**Background**

Owners of a popular 1:16 toy tractor want to drive it by radio and work with it: haul trailers, lift implements. They keep the toy's body and tyres and need a running chassis to go underneath. Each chassis is made to order for one customer by a small firm, about 30 a year. It is a middle-priced hobby product.

**Goals**

- Pull 15 N at the drawbar and drive at about 0.4 m/s on the level.
- Lift 0.5 kg on a working rear three-point hitch, by at least 40 mm. Implement pins stay at least 10 mm clear of the rear tyres. The upper link stays where the hand leaves it.
- Keep all wheels down with one front wheel on a 25 mm block.
- Turn within a 1.2 m circle.
- Run for 20 minutes on an 11.1 V pack that comes out without tools for charging.
- Offer a fused, switched XT60 outlet for powered implements.

**Constraints**

- Wheelbase 188 mm, track 172 mm. Tyres: rear 152 × 56 mm, bore 90 mm; front 118 × 44 mm, bore 66 mm.
- The body screws down through two 4 mm holes, 98 mm apart, 95 mm ahead of the rear axle and 44 mm above the floor.
- Lower hitch eyes 65 mm apart, for 3 mm pins. Trailer tongues are 5 mm thick and take a 5 mm pin.
- At most 380 mm long with the hitch in any position, and 2.5 kg.
- At least 20 mm ground clearance with the hitch raised.
- Survives a hand leaning on the front axle with 100 N.
- Dry floors and dry paving only; no sealing against water.
- The maker has filament and resin printers, a small lathe and mill, a bench drill, a soldering bench and a paint corner. Laser cutting, bending, casting, moulding, powder printing and anodising can be bought in, as can model, electrical and fastener stock.

The designer's answer:

**What the brief asks of the wheels and frame**

Allowing about 2 N for rolling, the wheels must push with 17 N. I expect a mass of 2.15 kg, or 21 N on the floor, so the tyres need a friction coefficient of 15 / 21 = 0.71 even if all four drive. A hand on the front axle puts 50 N on each front wheel. The hitch carries 5 N at its tips.

**Design decisions**

1. **Four gearmotors, one at each wheel.** Rear drive alone is simpler, but if the rear tyres carry 60 % of the weight, they need a coefficient of 15 / 12.7 = 1.2. One central motor with shafts could drive all four, but needs differentials and joints at the steered wheels, and fills the battery's place. Four bought 37 mm gearmotors need only wires.
   - Rated torque is 0.6 N m at each rear wheel and 0.45 N m at each front wheel: 2 × 0.6 / 0.076 + 2 × 0.45 / 0.059 = 31 N, against 17 N.
   - Ratios of 100:1 and 75:1 suit the two tyre sizes. At 52 and 69 rpm the wheels run at 0.41 and 0.43 m/s, so the axles hardly fight.
   - Each wheel hangs on its gearbox's bronze bush. This saves separate bearings, at the price of wear.

2. **A printed frame.** Moulds don't pay at 30 a year, and folded sheet needs many added brackets for motors, servos and pack. PETG prints combine these seats. The spine, the front axle's beams and the lift pieces are solid and lie so that their layers follow the bending; housing, rear block, axle tubes, tray and hatches have sparse infill, which holds the mass down. The spine has a 44 mm wide tub for the pack and a base 20 mm deep. Its nose is 16 mm wide, because the front motors, with the fuses on their ends, swing in to about 13 mm from the middle.

3. **A front axle that rocks.** A rigid axle would lift a wheel on the block. This one rocks 10° each way on an 8 mm stainless pin: 2 × 86 × sin 10° = 30 mm between the wheels. Pads on the axle meet the nose at the limit.
   - Two beams hold each kingpin at both ends; a single beam would leave it overhung. The lower one is 18 mm wide, and 7 mm deep near the post. If it took all of the 100 N, it would see 50 × 58 / 147 = 20 MPa there. PETG bears about 35 MPa along its layers.
   - The pin is pressed 14 mm deep into a lug 22 mm wide, whose walls are pulled across the layers.

4. **Two track rods above the motors.** A single rod between the knuckles would still need a link to the servo. Two rods go straight from its horn to the steering arms.
   - The horn's 18 mm radius and 40° of travel turn the 25 mm arms by 26 to 28°.
   - The horn's balls lie 5 mm above the axle's pivot, so full rock shifts them by 5 × sin 10° = 0.9 mm, or 2° of steering with the wheels straight.
   - Turning both wheels on the spot needs about 8.4 N × 18 mm = 0.15 N m with full grip. The servo's rated 1.0 N m gives 1.0 / 18 × 25 = 1.4 N m.
   - A stalled servo pushes a rod with 1.9 / 0.018 = 106 N, and 138 N at full lock. So each ball on a printed piece stands on an 8 mm long insert, with a class 12.9 screw.

5. **A servo for the lift.** A screw drive would hold without power, but is slower and needs its own limit switches. A second servo of the same type pulls a crank on a 6 mm rockshaft; two arms and two rods raise the lower links.
   - The tips rise from 14 to 63 mm above the floor. The mean servo torque is 5 N × 49 mm / 0.80 rad = 0.31 N m; I estimate 0.43 N m at the worst place, against 1.0 N m rated.
   - Links of 58 mm carry the raised pins 14 mm clear of the tyres.
   - Without power the arms sink onto two lugs.
   - A squeezed O-ring holds the top link.

6. **One pivot sleeve in eleven places.** Kingpins, lift joints and top link share a brass sleeve, 5 mm outside, with an M3 screw. At the kingpins and lift joints its flange takes the thrust, and the printed faces are set 0.3 mm apart.

7. **Electrics from stock.** A 1,500 mAh pack lies on a hatch with two thumb screws. Its plug is on a loop that reaches out below. A 10 A fuse and a 16 A switch come before the XT60 outlet, so they cut everything. The outlet feeds a 40 A speed controller and, through a 3 A fuse, the 6 V regulator for receiver and servos. Each motor has a resettable fuse. The front motors' leads hang in loops, for lock and rock.

**Making**

- Printed in PETG: frame, axle, lift pieces and rims. Openings in upright walls mostly have sloped roofs; only the axle tubes and the servo bracket need supports. Pivot holes are reamed.
- Turned: aluminium hubs, brass sleeves, the stainless axle pin.
- Rockshaft: bright stainless bar, faced, with two milled flats and tapped holes.
- Track and push rods: 3 mm stainless rod, threaded at both ends.
- Bought: motors, servos, ball ends, tyres as spares of the toy, electrics, inserts, screws.

**Assembly**

1. Ream the prints, melt in the inserts, press in the axle pin.
2. Fit switch and main fuse, then join housing and spine through driver holes in the housing's rear wall. Fit the lift servo.
3. Screw the rear motors into their tubes, fit the hubs, and screw the tubes to the housing.
4. Add the rear block, rockshaft, arms and links.
5. Clip the axle cradle onto its pin and add the knuckles with their motors.
6. Build the steering servo, bracket and track rods on the bench. Mount them, then close the axle with the front beam.
7. Fit controller, tray and electrics, then the pack, body brackets and wheels.

For service, the pack comes out by hand, the controller on its own hatch, and each wheel by four screws.

**Check against the brief**

| Target | Verdict |
|---|---|
| Drawbar 15 N | Motors: met, 31 N at rated torque. Grip: to be tested, needs 0.71; if the tyres fall short, ballast up to 2.5 kg lowers this to 15 / 24.5 = 0.61 |
| About 0.4 m/s | 0.41 to 0.43 m/s worked out; to be tested |
| Lift 0.5 kg by 40 mm | 49 mm with the load at the pins; to be tested with implements whose weight hangs further back |
| Pins 10 mm clear of tyres | Met: 14 mm, raised |
| Upper link stays put | To be tested |
| 25 mm block | Met: 30 mm |
| Turning circle 1.2 m | About 1.0 m worked out; to be tested |
| 20 minutes | 1.5 Ah / 3.4 A = 26 min on the full charge; to be tested, as the cut-off leaves some unused |
| Pack out without tools | Met: two thumb screws |
| Fused, switched outlet | Met: 10 A fuse and 16 A switch ahead of it |
| Wheelbase, track, tyres, body and hitch sizes | Met as drawn: 188 and 172 mm; rims for bores of 90 and 66 mm; body holes 98 mm apart, 95 mm ahead, 44 mm up; eyes 65 mm apart with 3.2 mm holes; 6 mm jaw with a 5 mm pin |
| Length 380 mm | Met: 345 mm with the links level, about 353 mm at full lock |
| Mass 2.5 kg | 2.15 kg estimated; to be weighed |
| Clearance 20 mm | Met: 23.5 mm under the thumb screws, about 22 mm with the tyres' estimated sag |
| 100 N on the front axle | About 20 MPa in the beams against 35; to be tested, once the motors' maker has given the radial load their shafts bear: each front one carries 50 N, 26 mm out |
| Middle price | Not costed; parts and hours must be priced before release |

Weak spots:

- With both front motors stalled, I estimate 11 MPa in the pin's lug, and almost 17 once the press fit has crept. That is all PETG bears across its layers, so this stays open: before release the lug must grow longer along the pin, or get upright screws that take the pull. Then it is tested first.
- Both front wheels turn by nearly the same angle, so they scrub in tight turns.
- The steering has no servo saver, and the lift no brake.

design.py (build123d, millimetres) builds the pieces and their assembly, and ends with product, the parts list, where each made piece names the folder of its shop programs. Its other words: bodies: what moves as one, the first standing still; joins: how the copies of a body hold; joints: a tree, each at 0 in the pose drawn; stops: copies that meet at the end of a range; loops: pins that close a linkage; rolls: how it runs on the floor; cables: drawn only; order: each copy with the way it comes from, and how far; show: about six seconds of the product at work; along: threaded on before the wire is fixed; yearly: how many are made in a year; spec: the ratings, loads, sizes and flows of such a product; drives: what moves each axis; tools: tool points with their payload. Part 1 of 3:

FILE: design.py
"""Printed four-motor RC chassis for a 1:16 toy tractor. +x is rearward, +y the tractor's right, x = 0 the rear axle."""

import functools
import math
from typing import NamedTuple

from build123d import *


AHEAD, BACK, LEFT, RIGHT, DOWN, UP = (-1, 0, 0), (1, 0, 0), (0, -1, 0), (0, 1, 0), (0, 0, -1), (0, 0, 1)
SIDES = (-1, 1)  # left, right
ON_BASE = (Align.CENTER, Align.CENTER, Align.MIN)
UNDER_TOP = (Align.CENTER, Align.CENTER, Align.MAX)
FLIP = Rot(180, 0, 0)

# Holes and fits
M3, M4 = 3, 4
M3_CLEAR, M3_COARSE, M3_SINK = 3.4, 3.6, 6.8
INSERT_D, INSERT_L, INSERT_HOLE = 4, 4, 5.5  # heat-set insert M3 x 4 and the depth of its hole
BALL_INSERT_L = 8  # M3 x 8 under the balls, whose screws a stalled servo loads sideways
PEG_D, PEG_H, PEG_FLOAT = 3, 2, 0.8  # locating pegs; the second of a pair floats in a slot
PILOT_D = 2.3  # for 2.9 tapping screws
PLAY = 0.2  # beside a printed piece that moves or is pushed in
LEAD_IN = 0.4


class Wheel(NamedTuple):
    r: float  # over the lugs
    width: float
    track: float
    lug: float  # height of a lug at the crown
    lug_width: float
    sweep: float  # how far a lug's tip runs ahead of its shoulder
    crown: float  # drop from the crown to the shoulder
    opening: float  # radius of the open inner side
    flange: float  # radius of the rim
    motor_face: float  # from the tractor's middle


# Wheels
WHEELBASE = 188
FRONT = Wheel(r=59, width=44, track=172, lug=3, lug_width=3.6, sweep=9, crown=4.5, opening=46, flange=36, motor_face=60)
REAR = Wheel(r=76, width=56, track=172, lug=4, lug_width=4.6, sweep=11, crown=6.5, opening=60, flange=48, motor_face=54)
LUGS, LUG_OVERLAP, LUG_PROUD, LUG_ROOT, LUG_FLARE = 22, 1.5, 0.5, 0.8, 0.6
SEAM_W, SEAM_H = 0.6, 0.4  # the mould's seam round the crown
TYRE_WALL, BEAD_LENGTH, BEAD_FLARE, GLUE_GAP = 2.5, 14, 3, 0.05
TYRE_RIB = 2  # a rib behind each pair of lugs carries the tread on the bead
RIM_WALL, RIM_DISC, RIM_LIP, RIM_DISH = 2, 3, 2, 8
CAP_D, CAP_H, CAP_BORE, CAP_STUDS, CAP_STUD_CIRCLE, CAP_STUD_D = 22, 10, 4, 10, 16, 2.5
TREAD_PHASE = (7, 5, 0, 9)  # degrees by which each tyre is turned on its rim

# Gearmotor, 37 mm class: six M3 holes on a 31 circle, 6 mm shaft with a flat, 7 off centre
GEARBOX_D, GEARBOX_L, CAN_D, CAN_L = 37, 20, 35, 23
SHAFT_OFFSET, SHAFT_D, SHAFT_L, SHAFT_FLAT, FLAT_L = 7, 6, 21, 2.5, 12
BUSH_D, BUSH_L, MOTOR_CIRCLE, MOTOR_THREAD = 12, 6, 31, 5.5
TAIL_D, TAIL_L, TAB_REACH, TAB_L, TAB_W = 10, 2, 11, 3.5, 3
MOTOR_L = GEARBOX_L + CAN_L
MOTOR_PLATE = 4
PTC_D, PTC_T, PTC_SPOT = 7.4, 3, (8.5, 6.5)  # resettable fuse on the end of the can

# Hub, measured from the motor's face
HUB_START, HUB_NECK_D, HUB_NECK_END, HUB_D, HUB_FACE = 7, 15, 18, 39, 23
SPIGOT_D, SPIGOT_L, RIM_CIRCLE, SET_SCREW_AT, SET_SCREW_L = 12, 2.5, 30, 14.5, 5

# Pivot sleeves: each goes in from outside with its screw and ends in a seat over an insert
SLEEVE_D, SLEEVE_BORE, SLEEVE_L, SLEEVE_FLANGE_D, SLEEVE_FLANGE = 5, 3.2, 6, 8, 1
SLEEVE_HOLE, SLEEVE_CHAMFER, SLEEVE_ALL = 5.1, 0.2, SLEEVE_L + SLEEVE_FLANGE
SEAT_DEPTH, FACE_GAP = 0.6, 0.3  # the printed faces of a pivot stay apart; the flange takes the thrust

# Axle pin, pressed into the lug up to its head; groove for an E-clip DIN 6799 6
AXLE_PIN_D, AXLE_HEAD_D, AXLE_HEAD, AXLE_TIP = 8, 10, 1, 1.5
LUG_HOLE, AXLE_HOLE = AXLE_PIN_D - 0.03, AXLE_PIN_D + 0.1
CLIP_GROOVE_D, CLIP_D, CLIP_T, CLIP_GROOVE = 6, 12, 0.7, 0.75

# Front axle; heights are from the wheel's axis
KINGPIN_Y, BEAM_W, BEAM_TOP, BEAM_END, BEAM_T, BEAM_STEP_Y = 68, 16, 25, 5, 7.5, 52
BEAM_SCREW_X, POST_W, POST_SOCKET = 4, 20, 1.5
POST_AHEAD = 2  # the cradle stands out under the beam's front edge
PIVOT_RISE, ROCK = 7, 10
BALL_RISE = 12  # the horn's balls: close to the pivot, so that rocking hardly steers, and clear of the swinging motors
LUG_R, LUG_T, LUG_CHIN, AXLE_BEARING = 7.5, 14, (-13, -3), 9  # the lug reaches in under the beam, behind the post's bearing
LUG_W, LUG_CHEEK, LUG_ROOF = 22, (-8, -3), ROCK + 5  # its cheeks flare out above the motors' tails, and its roof slopes away from the rocking post
CRADLE_TOP = -27.5  # lower beam
STOP_L, STOP_Y = 10, 22  # rock stops
HAUNCH_Y, HAUNCH = 38, 2  # the lower beam is deeper under the motors' cans
KNUCKLE_R, EAR_W, EAR_H = 20, 9, 7
STEER_ARM, ARM_INSET, ARM_W, ARM_H, ARM_BOSS = 25, 3, 10, 10, 1
KNUCKLE_TOP = BEAM_TOP - BEAM_END - FACE_GAP
KNUCKLE_BOTTOM = CRADLE_TOP + FACE_GAP
AXLE_GRIP = LUG_T + PLAY + AXLE_BEARING + PLAY  # from the pin's head to its groove
CRADLE_BOTTOM = CRADLE_TOP - BEAM_END
POST_TOP = BEAM_TOP - BEAM_T + POST_SOCKET
POST_FRONT = -BEAM_W / 2 - POST_AHEAD
POST_FACE = POST_FRONT + AXLE_BEARING  # where the post's bearing ends, ahead of the lug

# Standard servo: case 40 x 20, holes 48 x 10, 25-tooth spline; heights are from the underside of its ears
SERVO_L, SERVO_W, SERVO_AXIS, SERVO_EAR, SERVO_EAR_T = 40, 20, 10, 7, 2.5
SERVO_BOTTOM, SERVO_MIDDLE, SERVO_TOP, SERVO_BOSS = -27.5, (-23, -5), 11, 13
SERVO_HOLES, EAR_RIB = (48, 10), (5, 1.6, 3)
GROMMET = (2, 5, 3.5)  # where the lead leaves the case
SPLINE_D, SPLINE_TEETH, SPLINE_DEPTH, SPLINE_TOP = 5.9, 25, 0.25, 17
HORN_HOLES, HORN_HUB_D, HORN_TIP_D, HORN_BOTTOM, HORN_T, HORN_TOP = (18, 24), 13, 7, 14, 4, 19  # the steering takes the inner hole, the lift the outer

# Ball rod end M3 and rods
BALL_D, BALL_NECK_D, BALL_L = 7, 4.4, 7
ROD_EYE_D, ROD_EYE_T, ROD_SHANK_D, ROD_END_L, ROD_END_THREAD = 10, 3.6, 5.5, 16, 9
ROD_D, ROD_THREAD, ROD_CHAMFER, TRACK_ROD_L, PUSH_ROD_L = 3, 10, 0.3, 48, 68

# Frame; heights are from the belly
BELLY = 29
HOUSING, HOUSING_H, HOUSING_WALL, HOUSING_FLOOR = 54, 71, 5, 5
TUB_L, TUB_W, TUB_H, TUB_WALL, TUB_BACK = 86, 44, 59, 3, 8
BASE_END, BASE_T = -119, 20
LEAD_ROOM_X, LEAD_ROOM_W = -107, 28  # room for the pack's leads, under the steering servo
NOSE_W, NOSE_RAMP, NOSE_FILLET, NOSE_GAP = 16, 14, 5, 1
KEY_W, KEY_H, KEY_T = 10, 12, 2  # locating keys
JOINT_Y, SPINE_SCREW_Z, BLOCK_SCREW_Z, ACCESS_D = 13.5, (9, 32), (20.5, 43), 7
WAY_W, WAY_Z, WAY_GABLE = 18, (28, 37.5), 5  # cable way between housing and tub
VENT_W, VENT_Z, VENT_PITCH, VENTS = 3, (HOUSING_FLOOR, 13), 7, 5
POST_L, POST_OUT, POST_H = 10, 7.5, 7  # tray post
PILLAR_L, PILLAR_OUT, PILLAR_Z, PILOT_L = 11, 9.5, 31, 8  # pillar of the lift servo
TUBE_FLATS, TUBE_FLANGE, TUBE_FLANGE_T, TUBE_SCREWS = 44, 50, 6, 39
TUBE_BORE, TUBE_SPIGOT_D, TUBE_SPIGOT_L, TUBE_SEAT_D, TUBE_SEAT_TOP = 37.3, 41.3, 3, 41.6, 24
TUBE_BUSH_HOLE = 12.6  # the bore locates the gearbox, and its bush passes freely
REAR_MOTOR_Z = REAR.r - SHAFT_OFFSET - BELLY
TUBE_L = REAR.motor_face + MOTOR_PLATE - HOUSING / 2
LUG_X = -WHEELBASE + POST_FACE + PLAY + HOUSING / 2  # the lug's front face, from the spine's rear face
NOSE_X = -WHEELBASE + BEAM_W / 2 + NOSE_GAP + HOUSING / 2
AXLE_Z = FRONT.r - BELLY
PIVOT_Z = AXLE_Z + PIVOT_RISE
BAY_X, BAY_W = (-TUB_L + TUB_WALL, -TUB_BACK), TUB_W - 2 * TUB_WALL
SOCKET_LEAN, SOCKET_PAD, SOCKET_STOP, SOCKET_CHEEK = 40, 3, 2, 4  # bracket of the power socket
SOCKET_SPOT = (-29, 30, 84)

# Steering servo bracket; it stands on the spine's base
BRACKET_X, BRACKET_T, BRACKET_W, BRACKET_H, GUSSET_T, GUSSET_END, RAIL_H = -111, 7, 38, 59, 3, 17.5, 4
BRACKET_SPOTS, BRACKET_PEG_X = ((-4, 15), (21, 18)), 12
LEAD_NOTCH = (7, 4, 3.5)  # lets the servo's grommet and lead pass: widths at the mouth and the root, depth
STEER_SERVO_Z = AXLE_Z + BALL_RISE + HORN_HOLES[0] - BASE_T  # the horn hangs down

# Body brackets
TAB_X, TAB_WIDTH, TAB_Z, TAB_T, TAB_REACH_Y, TAB_LEG, TAB_SCREW_Z = -68, 15, 10, 5, 57, 18, 12
TAB_HOLE_Y, TAB_HOLE_D, TAB_PAD, TAB_LEDGE = 49, 4, 3, 4

# Tray and hatches
CONTROLLER_X, CONTROLLER_BAY, CONTROLLER_HATCH, CONTROLLER_SCREW_Y = 1, (38, 30), (46, 50), 19.5
PLATE_T, TRAY_X, HATCH_X, HATCH_SCREW_X, HATCH_PAD = 3, (-82, 41), (BASE_END, 2), (-113, -4), 1.5
TRAY_OPENING = [(-72, 7), (-50, 7), (-56, -17.5), (-56, -TUB_W / 2), (-72, -TUB_W / 2)]  # open to the edge, so the tray comes off the leads
TRAY_SPOTS, TRAY_PEGS = ((-77, -15.5), (-4, 0)), ((-55, 14), (-4, 7))
HOLDER, HOLDER_H = [(-8, -13), (-3.5, -21), (8.5, -21), (8.5, -14), (3, -7)], 24  # post of the aerials

# Rear block; x is from the housing's rear face
DECK_L, DECK_T, DECK_RIBS, RIB_PITCH, RIB_W, RIB_DEPTH = 17, 5, 20, 2.5, 1, 0.6
BLOCK_PLATE, CHEEK_T, PAD_R = 6, 7, 7
FIN_Y, FIN_END, FIN_Z, FIN_NOSE = 7, 31, (47, 65), 9
DRAWBAR_W, DRAWBAR_T, DRAWBAR_EYE, DRAWBAR_JAW, DRAWBAR_THROAT = 16, 14, 41, 4, 9
HITCH_PIN_D, HITCH_PIN_L, HITCH_HEAD, HITCH_HOLE, HITCH_HOLE_AT, R_CLIP_WIRE = 5, 18, (8, 2), 1.2, 15, 1  # clevis pin ISO 2341

# Three-point lift
ROCKSHAFT_X, ROCKSHAFT_Z, ROCKSHAFT_D, ROCKSHAFT_HOLE = 10, 59, 6, 6.1
ROCKSHAFT_FLAT, FLAT_ANGLE, HUB_SPOT_FACE, D_BORE, ARM_SCREW_L = 2.5, 135, 6, 6.15, 10  # a flat clocks each arm, a screw through it holds the arm
LINK_Y, LINK_T, EYE_R, ARM_HUB_R, ARM_HUB_L = 30, 5, 4.5, 7, 7
LIFT_ARM, LEVER, LEVER_EYE_R = 25, (15, 15), 5.5
DOWN_STOP, STOP_X, STOP_H = 15, 24, 9  # degrees below level at which the arms lie on their lugs
LINK_X, LINK_Z, LINK_L, LINK_R, LINK_PIN, LINK_DROOP, IMPLEMENT_HOLE = 8, 17, 58, 7, 29, 20, 3.2
TOP_PIN_X, TOP_PIN_Z, TOP_LINK_L, TOP_LINK_T = 25, 59.5, 40, 4.8
FRICTION_CORD = 1.5  # an O-ring, squeezed by a sixth between link and fin, holds the top link where it is left
LIFT_SERVO_X, LIFT_SERVO_Z, LIFT_HORN_LEAN = -19, 48, 30  # from the spine's rear face
FIN_GAP = SLEEVE_ALL + PLAY / 2
LIFT_SERVO_Y = LINK_Y + BALL_INSERT_L - HORN_TOP
LIFT_ROD_RUN = Vector(LINK_X - ROCKSHAFT_X - LIFT_ARM, 0, LINK_Z - ROCKSHAFT_Z) + Vector(LINK_PIN, 0, 0).rotate(Axis.Y, LINK_DROOP)
LIFT_ROD_L = LIFT_ROD_RUN.length
ROCKSHAFT_L = 2 * (LINK_Y + ARM_HUB_L)

# Bought electrics
BATTERY, CONTROLLER = (70, 35, 26), (36, 28, 14)
BATTERY_X, BATTERY_TAPE = -44.5, (60, 25, 2)  # the pack lies on the hatch, with room all round to swell
SWITCH_X, SWITCH_Z, SWITCH_HOLE, SWITCH_PANEL, SWITCH_REBATE = -70, 42, (12.9, 19.2), 1.2, (15, 23)  # panel hole of a 21 x 15 rocker
SWITCH_TAB_X, SWITCH_TAB, SWITCH_BODY, SWITCH_DEPTH, SWITCH_BARB, SWITCH_CORNER = 3.5, (0.8, 4.8), 11, 17, 0.7, 0.4
FLAG, FLAG_BARREL = (3.6, 7.5, 9), 7  # push-on terminal
MAIN_FUSE_X, MAIN_FUSE_Z, FUSE_HOLDER, FUSE_ROOM, FUSE_GABLE = -37, 50, (16, 8, 12), 0.3, 2.5  # the holder lies in a window of the left wall
BLADE_FUSE, FUSE_FLOOR, FUSE_LEAD = (10.9, 3.6, 16.3), 0.7, 6  # mini blade fuse ISO 8820-3; its head stands out to be pulled
TERMINALS, TERMINAL_PITCH, TERMINAL_BLOCK, FERRULE_D, FERRULE_OUT, FERRULE_IN = 5, 5.6, (33, 16, 14), 4.4, 1.5, 6
REGULATOR, RECEIVER, REGULATOR_FUSE = (36, 16, 9), (30, 22, 10), (12, 8, 10)
PLUG, PLUG_SUNK, PLUG_X, PLUG_PITCH = (7.8, 2.5, 14), 5, -9.5, 4
XT60, XT60_SOCKET_L, XT60_POLES, JST = (22, 15.5, 8), 16, 7.2, (18, 6, 4)
XT30, XT30_POLES, BALANCE_PLUG = (20, 10.2, 5.2), 5, (7.5, 12.5, 4)
AERIAL_D, AERIAL_TIP_D, AERIAL_SLEEVE, AERIAL_L, AERIAL_SEAT, COAX_HOLE = 4.4, 3, 55, 105, 9, 2
FERRITE, FERRITE_HANG = (12, 7, 4), 2  # the ring hangs on the receiver's supply lead


def aim(at, z, x=None):
    """A place whose z axis points along z."""
    return Plane(origin=at, z_dir=z, x_dir=x).location


def both(half):
    return (-half, half)


def block(x, y, z, mode=Mode.ADD):
    """A block between limits."""
    with Locations(tuple(sum(span) / 2 for span in (x, y, z))):
        Box(*(abs(b - a) for a, b in (x, y, z)), mode=mode)


def boss(d, z0, z1, at=(0, 0), mode=Mode.ADD):
    """An upright cylinder between two heights."""
    with Locations((*at, z0)):
        Cylinder(d / 2, z1 - z0, align=ON_BASE, mode=mode)


def drill(places, d, depth, mouth=0):
    """Holes that go in against each place's z axis; mouth is the diameter of a 90 degree countersink."""
    with Locations(*places):
        Cylinder(d / 2, depth, align=UNDER_TOP, mode=Mode.SUBTRACT)
        if mouth:
            Cone(d / 2, mouth / 2, (mouth - d) / 2, align=UNDER_TOP, mode=Mode.SUBTRACT)


def bore(places, d, depth):
    """Holes with a lead-in."""
    drill(places, d, depth, d + 2 * LEAD_IN)


def seat(places, d, depth):
    """A shallow seat that locates a sleeve or a ball, over the hole of its insert."""
    drill(places, d, SEAT_DEPTH, d + LEAD_IN)
    drill(places, INSERT_D, depth)


def pegs(places):
    with Locations(*places):
        Cylinder(PEG_D / 2, PEG_H - LEAD_IN, align=ON_BASE)
        with Locations((0, 0, PEG_H - LEAD_IN)):
            Cone(PEG_D / 2, PEG_D / 2 - LEAD_IN, LEAD_IN, align=ON_BASE)


def peg_slot(plane, width):
    with BuildSketch(plane) as sketch:
        SlotCenterToCenter(PEG_FLOAT, width)
    return sketch.sketch


def peg_holes(places, depth):
    """A round hole for the first peg, and for the second a slot that points at it."""
    first, second = places
    bore([first * FLIP], PEG_D + PLAY, depth)
    mouth = Plane(origin=second.position, x_dir=second.position - first.position, z_dir=UP)
    extrude(peg_slot(mouth, PEG_D + PLAY), depth, dir=UP, mode=Mode.SUBTRACT)
    loft([peg_slot(mouth, PEG_D + PLAY + 2 * LEAD_IN), peg_slot(mouth.offset(LEAD_IN), PEG_D + PLAY)], ruled=True, mode=Mode.SUBTRACT)


def outline(plane, points):
    with BuildSketch(plane) as sketch:
        with BuildLine():
            Polyline(*points, close=True)
        make_face()
    return sketch.sketch


def lever(r0, r1, length, angle=0):
    """Two eyes joined by their tangents."""
    lean = math.asin((r0 - r1) / length)
    s, c = math.sin(lean), math.cos(lean)
    with BuildSketch() as sketch:
        with BuildLine():
            Line((r0 * s, -r0 * c), (length + r1 * s, -r1 * c))
            ThreePointArc((length + r1 * s, -r1 * c), (length + r1, 0), (length + r1 * s, r1 * c))
            Line((length + r1 * s, r1 * c), (r0 * s, r0 * c))
            ThreePointArc((r0 * s, r0 * c), (-r0, 0), (r0 * s, -r0 * c))
        make_face()
    return sketch.sketch.rotate(Axis.Z, angle)


def gabled(plane, width, heights, gable):
    """An opening in an upright wall, whose roof prints without support."""
    half, (sill, eaves), top = width / 2, heights, heights[1] + gable
    return outline(plane, [(-half, sill), (half, sill), (half, eaves), (half - gable, top), (gable - half, top), (-half, eaves)])


def cable_way(x):
    return gabled(Plane.YZ.offset(x), WAY_W, WAY_Z, WAY_GABLE)


def ring(d, angles, z, centre=(0, 0)):
    """Places on a bolt circle."""
    return [Pos(centre[0] + d / 2 * math.cos(math.radians(a)), centre[1] + d / 2 * math.sin(math.radians(a)), z) for a in angles]


def on(place, spots):
    return [place * spot for spot in spots]


def sunk(spots, depth):
    """The same places, further in along their axes."""
    return [spot * Pos(0, 0, -depth) for spot in spots]


def end_edges(part, axis=Axis.Z, end=-1):
    return part.faces().sort_by(axis)[end].outer_wire().edges()


# Where the sub-assemblies stand
HOUSING_AT = Pos(0, 0, BELLY)
SPINE_AT = HOUSING_AT * Pos(-HOUSING / 2, 0, 0)
BLOCK_AT = HOUSING_AT * Pos(HOUSING / 2, 0, 0)
TRAY_AT = SPINE_AT * Pos(0, 0, TUB_H)
BRACKET_AT = SPINE_AT * Pos(BRACKET_X, 0, BASE_T)
AXLE_AT = Pos(-WHEELBASE, 0, FRONT.r)
KNUCKLE_AT = [AXLE_AT * Pos(0, s * KINGPIN_Y, 0) for s in SIDES]
MOTOR_AT = [aim((x, s * w.motor_face, w.r), (0, s, 0), (-s, 0, 0)) for x, w in ((-WHEELBASE, FRONT), (0, REAR)) for s in SIDES]
STEER_SERVO_IN_BRACKET = aim((0, 0, STEER_SERVO_Z), AHEAD, DOWN)
LIFT_SERVO_IN_SPINE = aim((LIFT_SERVO_X, LIFT_SERVO_Y, LIFT_SERVO_Z), RIGHT, AHEAD)
SWITCH_IN_SPINE = aim((SWITCH_X, TUB_W / 2, SWITCH_Z), RIGHT, DOWN)
MAIN_FUSE_IN_SPINE = aim((MAIN_FUSE_X, FUSE_HOLDER[2] - TUB_W / 2, MAIN_FUSE_Z), LEFT, BACK)
SOCKET_IN_HOUSING = Pos(SOCKET_SPOT) * Rot(90 - SOCKET_LEAN, 0, 0) * Rot(0, 0, 90)

# Hole patterns that two pieces share, each at the face where the screw's head lies
MOTOR_HOLES = ring(MOTOR_CIRCLE, range(0, 360, 60), 0, (0, -SHAFT_OFFSET))
MOTOR_SCREWS = ring(MOTOR_CIRCLE, (0, 180, 240, 300), MOTOR_PLATE, (0, -SHAFT_OFFSET))
RIM_SCREWS = ring(RIM_CIRCLE, (45, 135, 225, 315), RIM_DISC)
SERVO_SCREWS = [Pos(SERVO_L / 2 - SERVO_AXIS + x, y, SERVO_EAR_T) for x in both(SERVO_HOLES[0] / 2) for y in both(SERVO_HOLES[1] / 2)]
FLANGE_SCREWS = [Pos(x, y, TUBE_FLANGE_T) for x in both(TUBE_SCREWS / 2) for y in both(TUBE_SCREWS / 2)]
TUBE_IN_HOUSING = [aim((0, s * HOUSING / 2, REAR_MOTOR_Z), (0, s, 0), (-s, 0, 0)) for s in SIDES]
SPINE_SCREWS = [aim((HOUSING_WALL, y, z), BACK) for z in SPINE_SCREW_Z for y in both(JOINT_Y)]
BLOCK_SCREWS = [aim((BLOCK_PLATE, y, z), BACK) for z in BLOCK_SCREW_Z for y in both(JOINT_Y)]
BRACKET_SCREWS = [Pos(x, s * y, RAIL_H) for x, y in BRACKET_SPOTS for s in SIDES]
BRACKET_PEGS = [Pos(BRACKET_PEG_X, y, 0) for y in both((TUB_W + LEAD_ROOM_W) / 4)]
TRAY_SCREWS = [Pos(*spot, PLATE_T) for spot in TRAY_SPOTS]
HATCH_SCREWS = [aim((x, 0, -PLATE_T), DOWN) for x in HATCH_SCREW_X]
CONTROLLER_SCREWS = [aim((CONTROLLER_X, y, -PLATE_T), DOWN) for y in both(CONTROLLER_SCREW_Y)]
TAB_IN_SPINE = [Pos(TAB_X, s * (TUB_W / 2 + TAB_PAD), TAB_Z) * Rot(0, 0, 90 - 90 * s) for s in SIDES]
TAB_SCREW = aim((0, TAB_T, TAB_SCREW_Z), RIGHT)
BEAM_SCREWS = [Pos(x, 0, BEAM_TOP) for x in both(BEAM_SCREW_X)]
KINGPIN_SEATS = [aim((0, 0, KNUCKLE_BOTTOM), DOWN), Pos(0, 0, KNUCKLE_TOP)]
LINK_SEATS = [aim((LINK_X, s * (LINK_Y - FACE_GAP), LINK_Z), (0, s, 0)) for s in SIDES]
ROCKSHAFT_SEATS = [aim((ROCKSHAFT_X, s * (LINK_Y - FACE_GAP), ROCKSHAFT_Z), (0, s, 0)) for s in SIDES]
ROCKSHAFT_THREADS = [aim((ROCKSHAFT_FLAT, 0, z), BACK) for z in both((ROCKSHAFT_L - ARM_HUB_L) / 2)]
BEAM_KINGPINS = [Pos(0, y, BEAM_TOP) for y in both(KINGPIN_Y)]
CRADLE_KINGPINS = [aim((0, y, CRADLE_BOTTOM), DOWN) for y in both(KINGPIN_Y)]
CRADLE_PIVOT = aim((POST_FACE, 0, PIVOT_RISE), BACK)
LUG_FRONT, LUG_BACK = aim((LUG_X, 0, PIVOT_Z), AHEAD), aim((LUG_X + LUG_T, 0, PIVOT_Z), BACK)
HUB_THREADS = on(Pos(0, 0, HUB_FACE - RIM_DISC), RIM_SCREWS)
HUB_SET_SCREW = aim((HUB_NECK_D / 2, 0, SET_SCREW_AT), BACK)
AERIALS_ON_TRAY = [aim((0, -14.5, 9), (-49, -29, 3)), aim((4, -15.5, 16), (-63, -73, 44))]


def ball_seat(side):
    return Pos(STEER_ARM, -side * ARM_INSET, KNUCKLE_TOP + ARM_BOSS)


def arm_screw(side):
    """The screw through a lift arm's hub, square to the shaft's flat."""
    return Rot(0, 0, -side * FLAT_ANGLE) * aim((HUB_SPOT_FACE, 0, ARM_HUB_L / 2), BACK)


CRANK_SEAT = Pos(LEVER[0], -LEVER[1], BALL_INSERT_L + SEAT_DEPTH)


# Printed frame
def make_spine():
    half, inner = TUB_W / 2, BAY_W / 2
    case = (LIFT_SERVO_X + SERVO_AXIS - SERVO_L - PLAY, LIFT_SERVO_X + SERVO_AXIS + PLAY)
    sill, back, chin = LIFT_SERVO_Z - SERVO_W / 2 - PLAY, LUG_X + LUG_T, [AXLE_Z + z for z in LUG_CHIN]
    with BuildPart() as spine:
        # Nose, with the lug that carries the front axle
        flank = [(NOSE_X, 0), (BASE_END, 0), (BASE_END, BASE_T), (back + NOSE_RAMP, BASE_T), (back, PIVOT_Z - LUG_R), (back, TUB_H), (LUG_X, TUB_H), (LUG_X, chin[1]), (NOSE_X, chin[0])]
        extrude(outline(Plane.XZ, flank), LUG_W / 2, both=True)
        sin, cos = math.sin(math.radians(LUG_ROOF)), math.cos(math.radians(LUG_ROOF))
        cheek = [(NOSE_W / 2, 0), (NOSE_W / 2, PIVOT_Z + LUG_CHEEK[0]), (LUG_W / 2, PIVOT_Z + LUG_CHEEK[1]),
                 (LUG_W / 2, PIVOT_Z + (LUG_R - LUG_W / 2 * sin) / cos), (LUG_R * sin, PIVOT_Z + LUG_R * cos)]
        with BuildSketch(Plane.YZ.offset(LUG_X)):
            with BuildLine():
                walls = Polyline(*((-y, z) for y, z in cheek[::-1]), *cheek)
                ThreePointArc(walls @ 1, (0, PIVOT_Z + LUG_R), walls @ 0)
            make_face()
        extrude(amount=BASE_END - LUG_X, mode=Mode.INTERSECT)
        # Base: two deep beams that run on into the walls of the tub
        block((BASE_END, -TUB_L), both(half), (0, BASE_T))
        corners = [e for e in spine.edges().filter_by(Axis.Z) if abs(e.center().X - BASE_END) < 0.01]
        fillet([e for e in corners if abs(e.center().Y) < inner], NOSE_FILLET)
        fillet([e for e in spine.edges().filter_by(Axis.Z) if abs(e.center().X - BASE_END) < 0.01 and abs(e.center().Y) > inner], 4)
        block((-TUB_L, 0), both(half), (0, TUB_H))
        block(BAY_X, both(inner), (0, TUB_H), Mode.SUBTRACT)
        block((LEAD_ROOM_X, BAY_X[0]), both(LEAD_ROOM_W / 2), (0, TUB_H), Mode.SUBTRACT)
        chamfer(spine.faces().sort_by(Axis.Z)[0].inner_wires()[0].edges(), LEAD_IN)
        # Tray post and servo pillar, sloped to print without support
        post = [(-inner, TUB_H), (POST_OUT - inner, TUB_H), (POST_OUT - inner, TUB_H - POST_H), (-inner, TUB_H - POST_H - POST_OUT)]
        extrude(outline(Plane.YZ.offset(BAY_X[0]), post), POST_L, dir=BACK)
        pillar = [(inner, PILLAR_Z), (inner, TUB_H), (inner - PILLAR_OUT, TUB_H), (inner - PILLAR_OUT, PILLAR_Z + PILLAR_OUT)]
        extrude(outline(Plane.YZ.offset(case[0]), pillar), PILLAR_L, dir=AHEAD)
        # Seat of the lift servo
        block(case, (0, half), (sill, TUB_H), Mode.SUBTRACT)
        block((case[0] - SERVO_EAR - PLAY, 0), (LIFT_SERVO_Y, half), (sill, TUB_H), Mode.SUBTRACT)
        drill(on(LIFT_SERVO_IN_SPINE, sunk(SERVO_SCREWS, SERVO_EAR_T)), PILOT_D, PILOT_L)
        # Pads and ledges of the body brackets; key and pegs
        for s in SIDES:
            span = (TAB_X - TAB_WIDTH / 2, TAB_X + TAB_WIDTH / 2)
            block(span, (s * half, s * (half + TAB_PAD)), (0, TAB_Z + TAB_LEG))
            block(span, (s * half, s * (half + TAB_PAD + TAB_LEDGE)), (0, TAB_Z))
        block((0, KEY_T), both(KEY_W / 2), (0, KEY_H))
        chamfer(spine.edges().filter_by(Axis.Z).group_by(Axis.X)[-1], LEAD_IN)
        pegs(on(Pos(BRACKET_X, 0, BASE_T), BRACKET_PEGS) + [Pos(*spot, TUB_H) for spot in TRAY_PEGS])
        # The switch snaps into a wall that is thinned from inside; window of the main fuse; cable way
        with BuildSketch(Plane(SWITCH_IN_SPINE)) as cut_out:
            Rectangle(*SWITCH_HOLE[::-1])
            chamfer(cut_out.vertices(), SWITCH_CORNER)
        extrude(amount=-TUB_WALL, mode=Mode.SUBTRACT)
        panel, (low, high) = half - SWITCH_PANEL, (SWITCH_Z + z for z in both(SWITCH_REBATE[1] / 2))
        rebate = [(inner, low), (panel, low), (panel, high), (inner, high + panel - inner)]
        extrude(outline(Plane.YZ.offset(SWITCH_X), rebate), SWITCH_REBATE[0] / 2, both=True, mode=Mode.SUBTRACT)
        window = gabled(Plane(MAIN_FUSE_IN_SPINE), FUSE_HOLDER[0] + FUSE_ROOM, both((FUSE_HOLDER[1] + FUSE_ROOM) / 2), FUSE_GABLE)
        extrude(window, FUSE_HOLDER[2], dir=LEFT, mode=Mode.SUBTRACT)
        extrude(cable_way(0), TUB_BACK, dir=AHEAD, mode=Mode.SUBTRACT)
        # Holes
        bore([LUG_BACK], LUG_HOLE, LUG_T)
        bore(on(Pos(BRACKET_X, 0, BASE_T), sunk(BRACKET_SCREWS, RAIL_H)), INSERT_D, INSERT_HOLE)
        bore(sunk(SPINE_SCREWS, HOUSING_WALL), INSERT_D, INSERT_HOLE + 1)
        bore(sunk(HATCH_SCREWS, PLATE_T), INSERT_D, INSERT_HOLE + 1)
        bore(on(Pos(0, 0, TUB_H), sunk(TRAY_SCREWS, PLATE_T)), INSERT_D, INSERT_HOLE + 0.5)
        bore(sunk([tab * TAB_SCREW for tab in TAB_IN_SPINE], TAB_T), INSERT_D, TUB_WALL + TAB_PAD)
    return spine.part


def make_rear_housing():
    half, inner = HOUSING / 2, HOUSING / 2 - HOUSING_WALL
    with BuildPart() as housing:
        Box(HOUSING, HOUSING, HOUSING_H, align=ON_BASE)
        block(both(inner), both(inner), (HOUSING_FLOOR, HOUSING_H), Mode.SUBTRACT)
        block((-half, -inner), both(inner), (TUB_H, HOUSING_H), Mode.SUBTRACT)
        # Seats of the axle tubes, with a roof that prints without support
        corner = TUBE_SEAT_D / 2 * math.sqrt(0.5)
        roof = 2 * corner - TUBE_SEAT_TOP
        with BuildSketch(Plane.XZ):
            with Locations((0, REAR_MOTOR_Z)):
                Circle(TUBE_SEAT_D / 2)
                Polygon((-corner, corner), (corner, corner), (roof, TUBE_SEAT_TOP), (-roof, TUBE_SEAT_TOP), align=None)
        extrude(amount=half, both=True, mode=Mode.SUBTRACT)
        for tube in TUBE_IN_HOUSING:
            bore(on(tube, sunk(FLANGE_SCREWS, TUBE_FLANGE_T)), INSERT_D, HOUSING_WALL)
        # Front face: key slot, cable way, screws. Rear face: key, inserts, holes for the driver
        block((-half, -half + KEY_T + PLAY), both(KEY_W / 2 + PLAY / 2), (0, KEY_H + PLAY), Mode.SUBTRACT)
        extrude(cable_way(-half), HOUSING_WALL, dir=BACK, mode=Mode.SUBTRACT)
        drill(on(Pos(-half, 0, 0), SPINE_SCREWS), M3_CLEAR, HOUSING_WALL)
        block((half, half + KEY_T), both(KEY_W / 2), (0, KEY_H))
        chamfer(housing.edges().filter_by(Axis.Z).group_by(Axis.X)[-1], LEAD_IN)
        bore(on(Pos(half, 0, 0), sunk(BLOCK_SCREWS, BLOCK_PLATE)), INSERT_D, HOUSING_WALL)
        drill(on(Pos(inner, 0, 0), SPINE_SCREWS), ACCESS_D, HOUSING_WALL)
        # The speed controller comes in through the floor, and has vents beside it
        with Locations((CONTROLLER_X, 0, 0)):
            Box(*CONTROLLER_BAY, HOUSING_FLOOR, align=ON_BASE, mode=Mode.SUBTRACT)
        chamfer(housing.faces().sort_by(Axis.Z)[0].inner_wires()[0].edges(), LEAD_IN)
        bore(sunk(CONTROLLER_SCREWS, PLATE_T), INSERT_D, HOUSING_FLOOR)
        with Locations((0, 0, sum(VENT_Z) / 2)):
            with GridLocations(VENT_PITCH, 0, VENTS, 1):
                Box(VENT_W, HOUSING, VENT_Z[1] - VENT_Z[0], mode=Mode.SUBTRACT)
        # A leaning bracket on the right wall holds the power socket above the push rod
        bed, lip = XT60[2] / 2, XT60_SOCKET_L / 2

        def side(x, *corners):
            spots = [(SOCKET_IN_HOUSING * Pos(along, 0, up)).position for along, up in (*corners, (lip, -bed - SOCKET_PAD), (-SOCKET_STOP, -bed - SOCKET_PAD))]
            return outline(Plane.YZ.offset(x), [*((v.Y, v.Z) for v in spots), (half, HOUSING_H), (inner, HOUSING_H)])

        with BuildPart():
            extrude(side(SOCKET_SPOT[0], (-SOCKET_STOP, SOCKET_STOP - bed), (0, SOCKET_STOP - bed), (0, -bed), (lip, -bed)), XT60[1] / 2, both=True)
            extrude(side(SOCKET_SPOT[0] + XT60[1] / 2, (0, bed), (lip, bed)), SOCKET_CHEEK, dir=BACK)
            extrude(outline(Plane.XZ, [(-half, HOUSING_H), (-half - HOUSING, HOUSING_H), (-half - HOUSING, HOUSING_H + HOUSING)]), HOUSING, both=True, mode=Mode.SUBTRACT)
    return housing.part


def make_rear_block():
    half, pad = HOUSING / 2, LINK_Y - FACE_GAP
    slope = math.radians(DOWN_STOP) - math.asin((ARM_HUB_R - EYE_R) / LIFT_ARM)
    root, tip = (ROCKSHAFT_Z - ARM_HUB_R / math.cos(slope) - (x - ROCKSHAFT_X) * math.tan(slope) for x in (DECK_L, STOP_X))
    lug = [(0, root), (DECK_L, root), (STOP_X, tip), (STOP_X, tip - STOP_H / 2), (DECK_L, root - STOP_H), (0, root - STOP_H)]
    with BuildPart() as rear:
        block((0, BLOCK_PLATE), both(half), (0, HOUSING_H))
        block((0, DECK_L), both(half), (HOUSING_H - DECK_T, HOUSING_H))
        with Locations((DECK_L / 2, 0, HOUSING_H)):
            with GridLocations(0, RIB_PITCH, 1, DECK_RIBS):
                Box(DECK_L, RIB_W, 2 * RIB_DEPTH, mode=Mode.SUBTRACT)
        # Cheeks with the pads of the rockshaft and the lower links, and the lugs that the lowered arms lie on
        for s in SIDES:
            block((0, DECK_L), (s * (half - CHEEK_T), s * half), (0, HOUSING_H - DECK_T))
            for z in (ROCKSHAFT_Z, LINK_Z):
                block((0, DECK_L), (s * half, s * pad), (z - PAD_R, z + PAD_R))
            extrude(outline(Plane.XZ.offset(-s * half), lug), LINK_Y + LINK_T - half, dir=(0, s, 0))
            block((0, DECK_L), (s * half, s * pad), (root, ROCKSHAFT_Z))
        # Fins of the top link
        fin = [(0, FIN_Z[0]), (DECK_L, FIN_Z[0]), (FIN_END, FIN_Z[1] - FIN_NOSE), (FIN_END, FIN_Z[1]), (DECK_L, FIN_Z[1]), (DECK_L, HOUSING_H - DECK_T), (0, HOUSING_H - DECK_T)]
        extrude(outline(Plane.XZ, fin), FIN_Y, both=True)
        block((DECK_L, FIN_END), both(FIN_GAP / 2), FIN_Z, Mode.SUBTRACT)
        drill([aim((TOP_PIN_X, FIN_Y, TOP_PIN_Z), RIGHT)], M3_CLEAR, 2 * FIN_Y)
        # Drawbar, forked for a trailer's eye
        block((0, DRAWBAR_EYE), both(DRAWBAR_W / 2), (0, DRAWBAR_T))
        boss(DRAWBAR_W, 0, DRAWBAR_T, (DRAWBAR_EYE, 0))
        block((DRAWBAR_EYE - DRAWBAR_THROAT, DRAWBAR_EYE + DRAWBAR_W), both(DRAWBAR_W), (DRAWBAR_JAW, DRAWBAR_T - DRAWBAR_JAW), Mode.SUBTRACT)
        bore([Pos(DRAWBAR_EYE, 0, z) for z in (DRAWBAR_T, DRAWBAR_JAW)], HITCH_PIN_D + 2 * PLAY, DRAWBAR_JAW)
        block((0, KEY_T + PLAY), both(KEY_W / 2 + PLAY / 2), (0, KEY_H + PLAY), Mode.SUBTRACT)
        drill([aim((ROCKSHAFT_X, half, ROCKSHAFT_Z), RIGHT) * Pos(0, 0, -CHEEK_T)], ROCKSHAFT_D + 1, HOUSING - 2 * CHEEK_T)
        bore(ROCKSHAFT_SEATS, ROCKSHAFT_HOLE, pad - half + CHEEK_T)
        seat(LINK_SEATS, SLEEVE_HOLE, SEAT_DEPTH + INSERT_HOLE + PLAY)
        drill(BLOCK_SCREWS, M3_CLEAR, BLOCK_PLATE)
    return rear.part


def make_axle_tube():
    face = TUBE_L - MOTOR_PLATE
    with BuildPart() as tube:
        boss(TUBE_SPIGOT_D, -TUBE_SPIGOT_L, 0)
        chamfer(end_edges(tube, end=0), LEAD_IN)
        with BuildSketch():
            RectangleRounded(TUBE_FLANGE, TUBE_FLANGE, 5)
        extrude(amount=TUBE_FLANGE_T)
        with BuildSketch():
            RegularPolygon(TUBE_FLATS / 2, 12, major_radius=False, rotation=15)
        extrude(amount=TUBE_L)
        chamfer(end_edges(tube), LEAD_IN)
        bore([aim((0, 0, -TUBE_SPIGOT_L), DOWN)], TUBE_BORE, TUBE_SPIGOT_L + face)
        bore([aim((0, SHAFT_OFFSET, face), DOWN)], TUBE_BUSH_HOLE, MOTOR_PLATE)
        drill(on(Pos(0, SHAFT_OFFSET, face), MOTOR_SCREWS), M3_CLEAR, MOTOR_PLATE)
        drill(FLANGE_SCREWS, M3_CLEAR, TUBE_FLANGE_T)
    return tube.part


def make_servo_bracket():
    half, window, foot = BRACKET_W / 2, SERVO_W / 2 + PLAY, BASE_END - BRACKET_X
    low, (mouth, root, depth) = STEER_SERVO_Z + SERVO_AXIS - SERVO_L - PLAY, LEAD_NOTCH
    with BuildPart() as bracket:
        # Feet ahead of the plate, rails behind it
        block((foot, -TUB_L - BRACKET_X - PLAY), both(TUB_W / 2), (0, RAIL_H))
        fillet(bracket.edges().filter_by(Axis.Z).group_by(Axis.X)[0], 4)
        block((foot, 0), both(window), (0, RAIL_H), Mode.SUBTRACT)
        block((BRACKET_T, -TUB_L - BRACKET_X), both(LEAD_ROOM_W / 2), (0, RAIL_H), Mode.SUBTRACT)
        block((0, BRACKET_T), both(half), (0, BRACKET_H))
        gusset = [(BRACKET_T, RAIL_H), (GUSSET_END, RAIL_H), (GUSSET_END, BRACKET_H / 3), (BRACKET_T, BRACKET_H)]
        for s in SIDES:
            extrude(outline(Plane.XZ.offset(-s * half), gusset), GUSSET_T, dir=(0, -s, 0))
        block((0, BRACKET_T), both(window), (low, low + SERVO_L + 2 * PLAY), Mode.SUBTRACT)
        chamfer(bracket.faces().filter_by(Axis.X).sort_by(SortBy.AREA).filter_by_position(Axis.X, 0, 0)[0].inner_wires()[0].edges(), LEAD_IN)
        notch = [(-mouth / 2, low), (mouth / 2, low), (root / 2, low - depth), (-root / 2, low - depth)]
        extrude(outline(Plane.YZ, notch), BRACKET_T, dir=BACK, mode=Mode.SUBTRACT)
        drill(on(STEER_SERVO_IN_BRACKET, sunk(SERVO_SCREWS, SERVO_EAR_T)), PILOT_D, BRACKET_T)
        drill(BRACKET_SCREWS, M3_COARSE, RAIL_H)
        peg_holes(BRACKET_PEGS, PEG_H + LEAD_IN)
    return bracket.part


def make_tray():
    with BuildPart() as tray:
        block(TRAY_X, both(TUB_W / 2 - PLAY), (0, PLATE_T))
        fillet(tray.edges().filter_by(Axis.Z), 2)
        extrude(outline(Plane.XY, TRAY_OPENING), PLATE_T, dir=UP, mode=Mode.SUBTRACT)
        peg_holes([Pos(*spot, 0) for spot in TRAY_PEGS], PLATE_T)
        extrude(outline(Plane.XY, HOLDER), HOLDER_H, dir=UP)
        with Locations(*AERIALS_ON_TRAY):
            Cylinder(AERIAL_D / 2 + GLUE_GAP, 2 * AERIAL_SEAT, align=ON_BASE, mode=Mode.SUBTRACT)
        drill(AERIALS_ON_TRAY, COAX_HOLE, 1.5 * AERIAL_SEAT)
        drill(TRAY_SCREWS, M3_CLEAR, PLATE_T, M3_SINK)
    return tray.part


def hatch(bay_x, bay_width, plate_x, plate_width):
    """A plate under the belly, with a pad that locates it in its opening."""
    with BuildPart() as cover:
        block((bay_x[0] + PLAY, bay_x[1] - PLAY), both(bay_width / 2 - PLAY), (0, HATCH_PAD))
        chamfer(end_edges(cover), LEAD_IN)
        with BuildSketch():
            with Locations((sum(plate_x) / 2, 0)):
                RectangleRounded(plate_x[1] - plate_x[0], plate_width, 4)
        extrude(amount=-PLATE_T)
        chamfer(end_edges(cover, end=0), LEAD_IN)
    return cover.part


def make_battery_hatch():
    with BuildPart() as cover:
        add(hatch(BAY_X, BAY_W, HATCH_X, TUB_W))
        with Locations((BATTERY_X, 0, 0)):
            Box(BATTERY_TAPE[0] + 1, BATTERY_TAPE[1] + 1, HATCH_PAD, align=ON_BASE, mode=Mode.SUBTRACT)
        bore(HATCH_SCREWS, M3_CLEAR, PLATE_T)
    return cover.part


def make_controller_hatch():
    bay_x, plate_x = ([CONTROLLER_X + x for x in both(size[0] / 2)] for size in (CONTROLLER_BAY, CONTROLLER_HATCH))
    with BuildPart() as cover:
        add(hatch(bay_x, CONTROLLER_BAY[1], plate_x, CONTROLLER_HATCH[1]))
        drill(CONTROLLER_SCREWS, M3_CLEAR, PLATE_T, M3_SINK)
    return cover.part


def make_body_bracket():
    root = TUB_W / 2 + TAB_PAD
    with BuildPart() as tab:
        block(both(TAB_WIDTH / 2), (0, TAB_REACH_Y - root), (0, TAB_T))
        fillet(tab.edges().filter_by(Axis.Z).group_by(Axis.Y)[-1], 3)
        block(both(TAB_WIDTH / 2), (0, TAB_T), (0, TAB_LEG))
        fillet([e for e in tab.edges().filter_by(Axis.X) if (e.center() - Vector(0, TAB_T, TAB_T)).length < 0.01], 2)
        drill([Pos(0, TAB_HOLE_Y - root, TAB_T)], TAB_HOLE_D, TAB_T)
        drill([TAB_SCREW], M3_CLEAR, TAB_T)
    return tab.part


# Printed front axle
def make_front_beam():
    with BuildPart() as beam:
        with BuildSketch(Plane.XY.offset(BEAM_TOP)):
            SlotCenterToCenter(2 * KINGPIN_Y, BEAM_W, rotation=90)
        extrude(amount=-BEAM_END)
        chamfer(end_edges(beam), LEAD_IN)
        under, step = BEAM_TOP - BEAM_T, BEAM_T - BEAM_END
        extrude(outline(Plane.YZ, [(-BEAM_STEP_Y, under + step), (step - BEAM_STEP_Y, under), (BEAM_STEP_Y - step, under), (BEAM_STEP_Y, under + step)]), BEAM_W / 2, both=True)
        block(both(BEAM_W / 2), both(POST_W / 2 + PLAY / 2), (under, POST_TOP), Mode.SUBTRACT)
        bore(BEAM_KINGPINS, SLEEVE_HOLE, BEAM_END)
        drill(BEAM_SCREWS, M3_CLEAR, BEAM_T)
    return beam.part


def make_axle_cradle():
    def stop_y(z):
        """The face that lies flat on the nose at full rock."""
        return NOSE_W / 2 / math.cos(math.radians(ROCK)) + (PIVOT_RISE - z) * math.tan(math.radians(ROCK))

    top, back, (chin, throat) = CRADLE_TOP + HAUNCH, BEAM_W / 2, (z - 2 * NOSE_GAP for z in LUG_CHIN)
    with BuildPart() as cradle:
        block((POST_FRONT, back), both(KINGPIN_Y + BEAM_W / 2), (CRADLE_BOTTOM, CRADLE_TOP))
        chamfer(cradle.edges().filter_by(Axis.Z), BEAM_W / 4)
        haunch = [(-HAUNCH_Y, CRADLE_TOP), (HAUNCH_Y, CRADLE_TOP), (HAUNCH_Y - HAUNCH, top), (HAUNCH - HAUNCH_Y, top)]
        extrude(outline(Plane.YZ.offset(POST_FRONT), haunch), back - POST_FRONT, dir=BACK)
        post = [(POST_FRONT, top), (back, top), (back, POST_TOP), (-BEAM_W / 2, POST_TOP), (POST_FRONT, POST_TOP - POST_AHEAD)]
        extrude(outline(Plane.XZ, post), POST_W / 2, both=True)
        chamfer(cradle.edges().filter_by(Axis.X).group_by(Axis.Z)[-1], LEAD_IN)
        fillet([e for e in cradle.edges().filter_by(Axis.X) if abs(e.center().Z - top) < 0.01 and abs(e.center().Y) < POST_W], 3)
        # Room for the spine's lug
        roof = PIVOT_RISE + LUG_R + FACE_GAP
        extrude(outline(Plane.XZ, [(back, chin), (back, roof), (POST_FACE, roof), (POST_FACE, throat)]), POST_W, both=True, mode=Mode.SUBTRACT)
        for s in SIDES:
            pad = [(s * stop_y(CRADLE_BOTTOM), CRADLE_BOTTOM), (s * STOP_Y, CRADLE_BOTTOM), (s * STOP_Y, top), (s * stop_y(top), top)]
            extrude(outline(Plane.YZ.offset(back), pad), STOP_L, dir=BACK)
        bore(CRADLE_KINGPINS, SLEEVE_HOLE, BEAM_END)
        bore([CRADLE_PIVOT], AXLE_HOLE, AXLE_BEARING)
        bore(sunk(BEAM_SCREWS, BEAM_TOP - POST_TOP), INSERT_D, INSERT_L + 0.8)
    return cradle.part


@functools.cache
def make_right_knuckle():
    face = FRONT.motor_face - KINGPIN_Y
    motor = aim((0, face, 0), RIGHT, AHEAD)
    with BuildPart() as knuckle:
        with BuildSketch(Plane.XZ.offset(-face)):
            with Locations((0, -SHAFT_OFFSET)):
                Circle(KNUCKLE_R)
            Polygon((-KNUCKLE_R, -SHAFT_OFFSET), (KNUCKLE_R, -SHAFT_OFFSET), (STEER_ARM, KNUCKLE_TOP - ARM_H), (STEER_ARM, KNUCKLE_TOP), (-BEAM_W / 2, KNUCKLE_TOP), (-KNUCKLE_R + 2, 4), align=None)
            with Locations((0, KNUCKLE_BOTTOM)):
                Rectangle(2 * KNUCKLE_R, KNUCKLE_R, align=(Align.CENTER, Align.MAX), mode=Mode.SUBTRACT)
        extrude(amount=-MOTOR_PLATE)
        # Kingpin ears and steering arm
        for z in (KNUCKLE_BOTTOM, KNUCKLE_TOP - EAR_H):
            block(both(EAR_W / 2), (face, 0), (z, z + EAR_H))
            boss(EAR_W, z, z + EAR_H)
        block((0, STEER_ARM + ARM_W / 2), (face, face + ARM_W), (KNUCKLE_TOP - ARM_H, KNUCKLE_TOP))
        chamfer(knuckle.edges().filter_by(Axis.Z).group_by(Axis.X)[-1], 2.5)
        with Locations(ball_seat(1)):
            Cone(BALL_D / 2 + ARM_BOSS, BALL_D / 2, ARM_BOSS, align=UNDER_TOP)
        bore([motor * FLIP], BUSH_D + PLAY, MOTOR_PLATE)
        drill(on(motor, MOTOR_SCREWS), M3_CLEAR, MOTOR_PLATE)
        seat(KINGPIN_SEATS, SLEEVE_HOLE, SEAT_DEPTH + INSERT_HOLE)
        seat([ball_seat(1)], BALL_NECK_D + PLAY, SEAT_DEPTH + BALL_INSERT_L + 1)
    return knuckle.part


def make_left_knuckle():
    with BuildPart() as knuckle:
        add(make_right_knuckle())
        mirror(about=Plane.XZ, mode=Mode.REPLACE)
    return knuckle.part

# Printed lift
def lift_arm(side):
    with BuildPart() as arm:
        extrude(lever(ARM_HUB_R, EYE_R, LIFT_ARM), LINK_T, dir=UP)
        boss(2 * ARM_HUB_R, 0, ARM_HUB_L)
        if side > 0:
            extrude(lever(ARM_HUB_R, LEVER_EYE_R, math.hypot(*LEVER), -math.degrees(math.atan2(LEVER[1], LEVER[0]))), ARM_HUB_L, dir=UP)
            with Locations(CRANK_SEAT):
                Cylinder(EYE_R, CRANK_SEAT.position.Z, align=UNDER_TOP)
            seat([CRANK_SEAT], BALL_NECK_D + PLAY, CRANK_SEAT.position.Z)
        # The D-shaped bore, and the screw's hole with its spot face
        with BuildSketch():
            Circle(D_BORE / 2)
            with Locations(Rot(0, 0, -side * FLAT_ANGLE) * Pos(ROCKSHAFT_FLAT + GLUE_GAP, 0)):
                Rectangle(D_BORE, D_BORE, align=(Align.MIN, Align.CENTER), mode=Mode.SUBTRACT)
        extrude(amount=ARM_HUB_L, mode=Mode.SUBTRACT)
        with Locations((0, 0, 0)):
            Cone(D_BORE / 2 + LEAD_IN, ROCKSHAFT_FLAT, D_BORE / 2 + LEAD_IN - ROCKSHAFT_FLAT, align=ON_BASE, mode=Mode.SUBTRACT)
        with Locations(arm_screw(side)):
            Box(2 * ARM_HUB_R, 2 * ARM_HUB_R, ARM_HUB_R, align=ON_BASE, mode=Mode.SUBTRACT)
        drill([arm_screw(side)], M3_CLEAR, ARM_SCREW_L + 0.5)
        bore([Pos(LIFT_ARM, 0, LINK_T)], SLEEVE_HOLE, LINK_T)
    return arm.part


def make_lift_arm():
    return lift_arm(-1)


def make_lift_crank():
    return lift_arm(1)


def make_lift_rod():
    with BuildPart() as rod:
        with BuildSketch():
            with Locations((0, 0), (LIFT_ROD_L, 0)):
                Circle(EYE_R)
            Rectangle(LIFT_ROD_L, LINK_T, align=(Align.MIN, Align.CENTER))
        extrude(amount=LINK_T)
        seat([Pos(x, 0, LINK_T) for x in (0, LIFT_ROD_L)], SLEEVE_HOLE, LINK_T)
    return rod.part


def make_lower_link():
    with BuildPart() as link:
        extrude(lever(LINK_R, EYE_R, LINK_L), LINK_T, dir=UP)
        bore([Pos(x, 0, LINK_T) for x in (0, LINK_PIN)], SLEEVE_HOLE, LINK_T)
        bore([Pos(LINK_L, 0, LINK_T)], IMPLEMENT_HOLE, LINK_T)
    return link.part


def make_top_link():
    with BuildPart() as link:
        with BuildSketch():
            with Locations((0, 0), (TOP_LINK_L, 0)):
                Circle(EYE_R)
            with Locations((TOP_LINK_L / 2, 0)):
                Rectangle(TOP_LINK_L, LINK_T)
                RectangleRounded(TOP_LINK_L / 2, LINK_T + 2, 1)
        extrude(amount=TOP_LINK_T)
        bore([Pos(0, 0, TOP_LINK_T)], SLEEVE_HOLE, TOP_LINK_T)
        bore([Pos(TOP_LINK_L, 0, TOP_LINK_T)], IMPLEMENT_HOLE, TOP_LINK_T)
    return link.part


# Wheels; z points outward along the axle
def sidewall(wheel):
    return wheel.width / 2 - LUG_PROUD


def tyre_hollow(wheel, skin):
    """The section of the room inside a tyre, skin under its outer face."""
    side, crown, barrel = sidewall(wheel) - skin, wheel.r - wheel.lug - skin, wheel.flange - BEAD_FLARE + skin
    shoulder, mitre = crown - wheel.crown + skin * 0.3, skin * math.tan(math.radians(22.5))
    with BuildSketch(Plane.XZ) as section:
        with BuildLine():
            ThreePointArc((shoulder, -side), (crown, 0), (shoulder, side))
            Polyline((shoulder, side), (wheel.flange + mitre, side), (barrel, sidewall(wheel) - BEAD_FLARE - mitre), (barrel, -side), (shoulder, -side))
        make_face()
        fillet(section.vertices().group_by(Axis.X)[-1], wheel.crown + 0.5 - skin)
    return section.sketch


def lug_outline(wheel, radius, side, grow):
    """One curved lug, from the shoulder to just past the middle of the tread."""
    edge, half = wheel.width / 2 + 1, wheel.lug_width / 2 + grow
    spots = [(-wheel.sweep / 2, side * edge, half + LUG_FLARE), (-wheel.sweep / 4, side * edge / 2, half), (wheel.sweep / 2, -side * LUG_OVERLAP, half + LUG_FLARE)]
    with BuildSketch(Plane.YZ.offset(radius)) as sketch:
        with BuildLine():
            flanks = [ThreePointArc(*((y + s * w, z) for y, z, w in spots)) for s in SIDES]
            for end in (0, 1):
                Line(flanks[0] @ end, flanks[1] @ end)
        make_face()
    return sketch.sketch.face()


@functools.cache
def right_tyre(wheel):
    side, half, barrel = sidewall(wheel), wheel.width / 2, wheel.flange - BEAD_FLARE
    root = wheel.r - wheel.lug - wheel.crown - 3
    with BuildPart() as lugs:
        for s in SIDES:
            loft([lug_outline(wheel, r, s, grow).rotate(Axis.Z, s * 90 / LUGS) for r, grow in ((root, LUG_ROOT), (wheel.r + 1, 0))], ruled=True)
        with BuildSketch(Plane.XZ):
            with BuildLine():
                shoulder = wheel.r - wheel.crown + 0.5
                ThreePointArc((shoulder, -half), (wheel.r, 0), (shoulder, half))
                Polyline((shoulder, half), (barrel, half), (barrel, -half), (shoulder, -half))
            make_face()
        revolve(axis=Axis.Z, mode=Mode.INTERSECT)
    with BuildPart() as hollow:
        revolve(tyre_hollow(wheel, TYRE_WALL), Axis.Z)
        # The open inner side, and the end of the bead that lies on the rim
        boss(2 * wheel.opening, -half, side - BEAD_LENGTH)
        rib = [(barrel, side), (wheel.r, side), (wheel.r, TYRE_WALL - side), (wheel.opening + 1, TYRE_WALL - side), (barrel + TYRE_WALL - 1, side - BEAD_LENGTH), (barrel, side - BEAD_LENGTH)]
        with BuildPart(mode=Mode.PRIVATE) as web:
            extrude(outline(Plane.XZ, rib), TYRE_RIB / 2, both=True)
        with PolarLocations(0, LUGS):
            add(web.part, mode=Mode.SUBTRACT)
    with BuildPart() as tyre:
        revolve(tyre_hollow(wheel, 0), Axis.Z)
        boss(2 * (wheel.r - wheel.lug + SEAM_H), *both(SEAM_W / 2))
        with PolarLocations(0, LUGS):
            add(lugs.part)
        add(hollow.part, mode=Mode.SUBTRACT)
        boss(2 * barrel, -half, half, mode=Mode.SUBTRACT)
    return tyre.part


def left_tyre(wheel):
    with BuildPart() as tyre:
        add(right_tyre(wheel))
        mirror(about=Plane.YZ, mode=Mode.REPLACE)
    return tyre.part


def make_front_left_tyre():
    return left_tyre(FRONT)


def make_front_right_tyre():
    return right_tyre(FRONT)


def make_rear_left_tyre():
    return left_tyre(REAR)


def make_rear_right_tyre():
    return right_tyre(REAR)


def rim(wheel):
    seat = wheel.track / 2 + sidewall(wheel) - wheel.motor_face - HUB_FACE
    flange, barrel = wheel.flange - GLUE_GAP, wheel.flange - BEAD_FLARE - GLUE_GAP
    inner, top = barrel - RIM_WALL, seat + RIM_LIP
    with BuildPart() as dish:
        section = [(0, 0), (barrel - RIM_DISH, 0), (barrel, RIM_DISH), (barrel, seat - BEAD_FLARE), (flange, seat), (flange, top), (flange - RIM_WALL, top),
                   (inner, top - BEAD_FLARE), (inner, RIM_DISH + 1), (inner - RIM_DISH - 1 + RIM_DISC, RIM_DISC), (0, RIM_DISC)]
        revolve(outline(Plane.XZ, section), Axis.Z)
        fillet(dish.edges().filter_by(GeomType.CIRCLE).group_by(Axis.Z)[-1], 0.8)
        with BuildPart() as cap:
            boss(CAP_D, 0, CAP_H)
            chamfer(end_edges(cap), 1)
            with Locations((0, 0, CAP_H)):
                with PolarLocations(CAP_STUD_CIRCLE / 2, CAP_STUDS):
                    Cylinder(CAP_STUD_D / 2, 1.5, align=ON_BASE)
            boss(CAP_D / 2 - 1, CAP_H, CAP_H + 2)
        bore([aim((0, 0, 0), DOWN)], SPIGOT_D + PLAY, SPIGOT_L + 0.5)
        with Locations((0, 0, SPIGOT_L + 0.5)):
            Cone((SPIGOT_D + PLAY) / 2, 1, SPIGOT_D / 2 - 1, align=ON_BASE, mode=Mode.SUBTRACT)
        boss(CAP_BORE, 0, CAP_H + 2, mode=Mode.SUBTRACT)
        drill(RIM_SCREWS, M3_CLEAR, RIM_DISC)
    return dish.part


def make_front_rim():
    return rim(FRONT)


def make_rear_rim():
    return rim(REAR)


# Turned pieces
def make_hub():
    with BuildPart() as hub:
        boss(HUB_NECK_D, HUB_START, HUB_NECK_END)
        boss(HUB_D, HUB_NECK_END, HUB_FACE)
        boss(SPIGOT_D, HUB_FACE, HUB_FACE + SPIGOT_L)
        chamfer([e for e in hub.edges().filter_by(GeomType.CIRCLE) if e.radius > HUB_NECK_D or e.arc_center.Z in (HUB_START, HUB_FACE + SPIGOT_L)], LEAD_IN)
        bore([aim((0, 0, HUB_START), DOWN)], SHAFT_D, HUB_FACE + SPIGOT_L - HUB_START)
        drill(HUB_THREADS, M3, HUB_FACE - HUB_NECK_END)
        drill([HUB_SET_SCREW], M4, HUB_NECK_D / 2)
    return hub.part


def make_pivot_sleeve():
    with BuildPart() as bush:
        boss(SLEEVE_D, SLEEVE_FLANGE, SLEEVE_ALL)
        chamfer(end_edges(bush), SLEEVE_CHAMFER)
        boss(SLEEVE_FLANGE_D, 0, SLEEVE_FLANGE)
        boss(SLEEVE_BORE, 0, SLEEVE_ALL, mode=Mode.SUBTRACT)
    return bush.part


def make_axle_pin():
    with BuildPart() as pin:
        boss(AXLE_PIN_D, 0, AXLE_GRIP + CLIP_GROOVE + AXLE_TIP)
        chamfer(end_edges(pin), LEAD_IN)
        boss(AXLE_HEAD_D, -AXLE_HEAD, 0)
        boss(AXLE_HEAD_D, AXLE_GRIP, AXLE_GRIP + CLIP_GROOVE, mode=Mode.SUBTRACT)
        boss(CLIP_GROOVE_D, AXLE_GRIP, AXLE_GRIP + CLIP_GROOVE)
    return pin.part
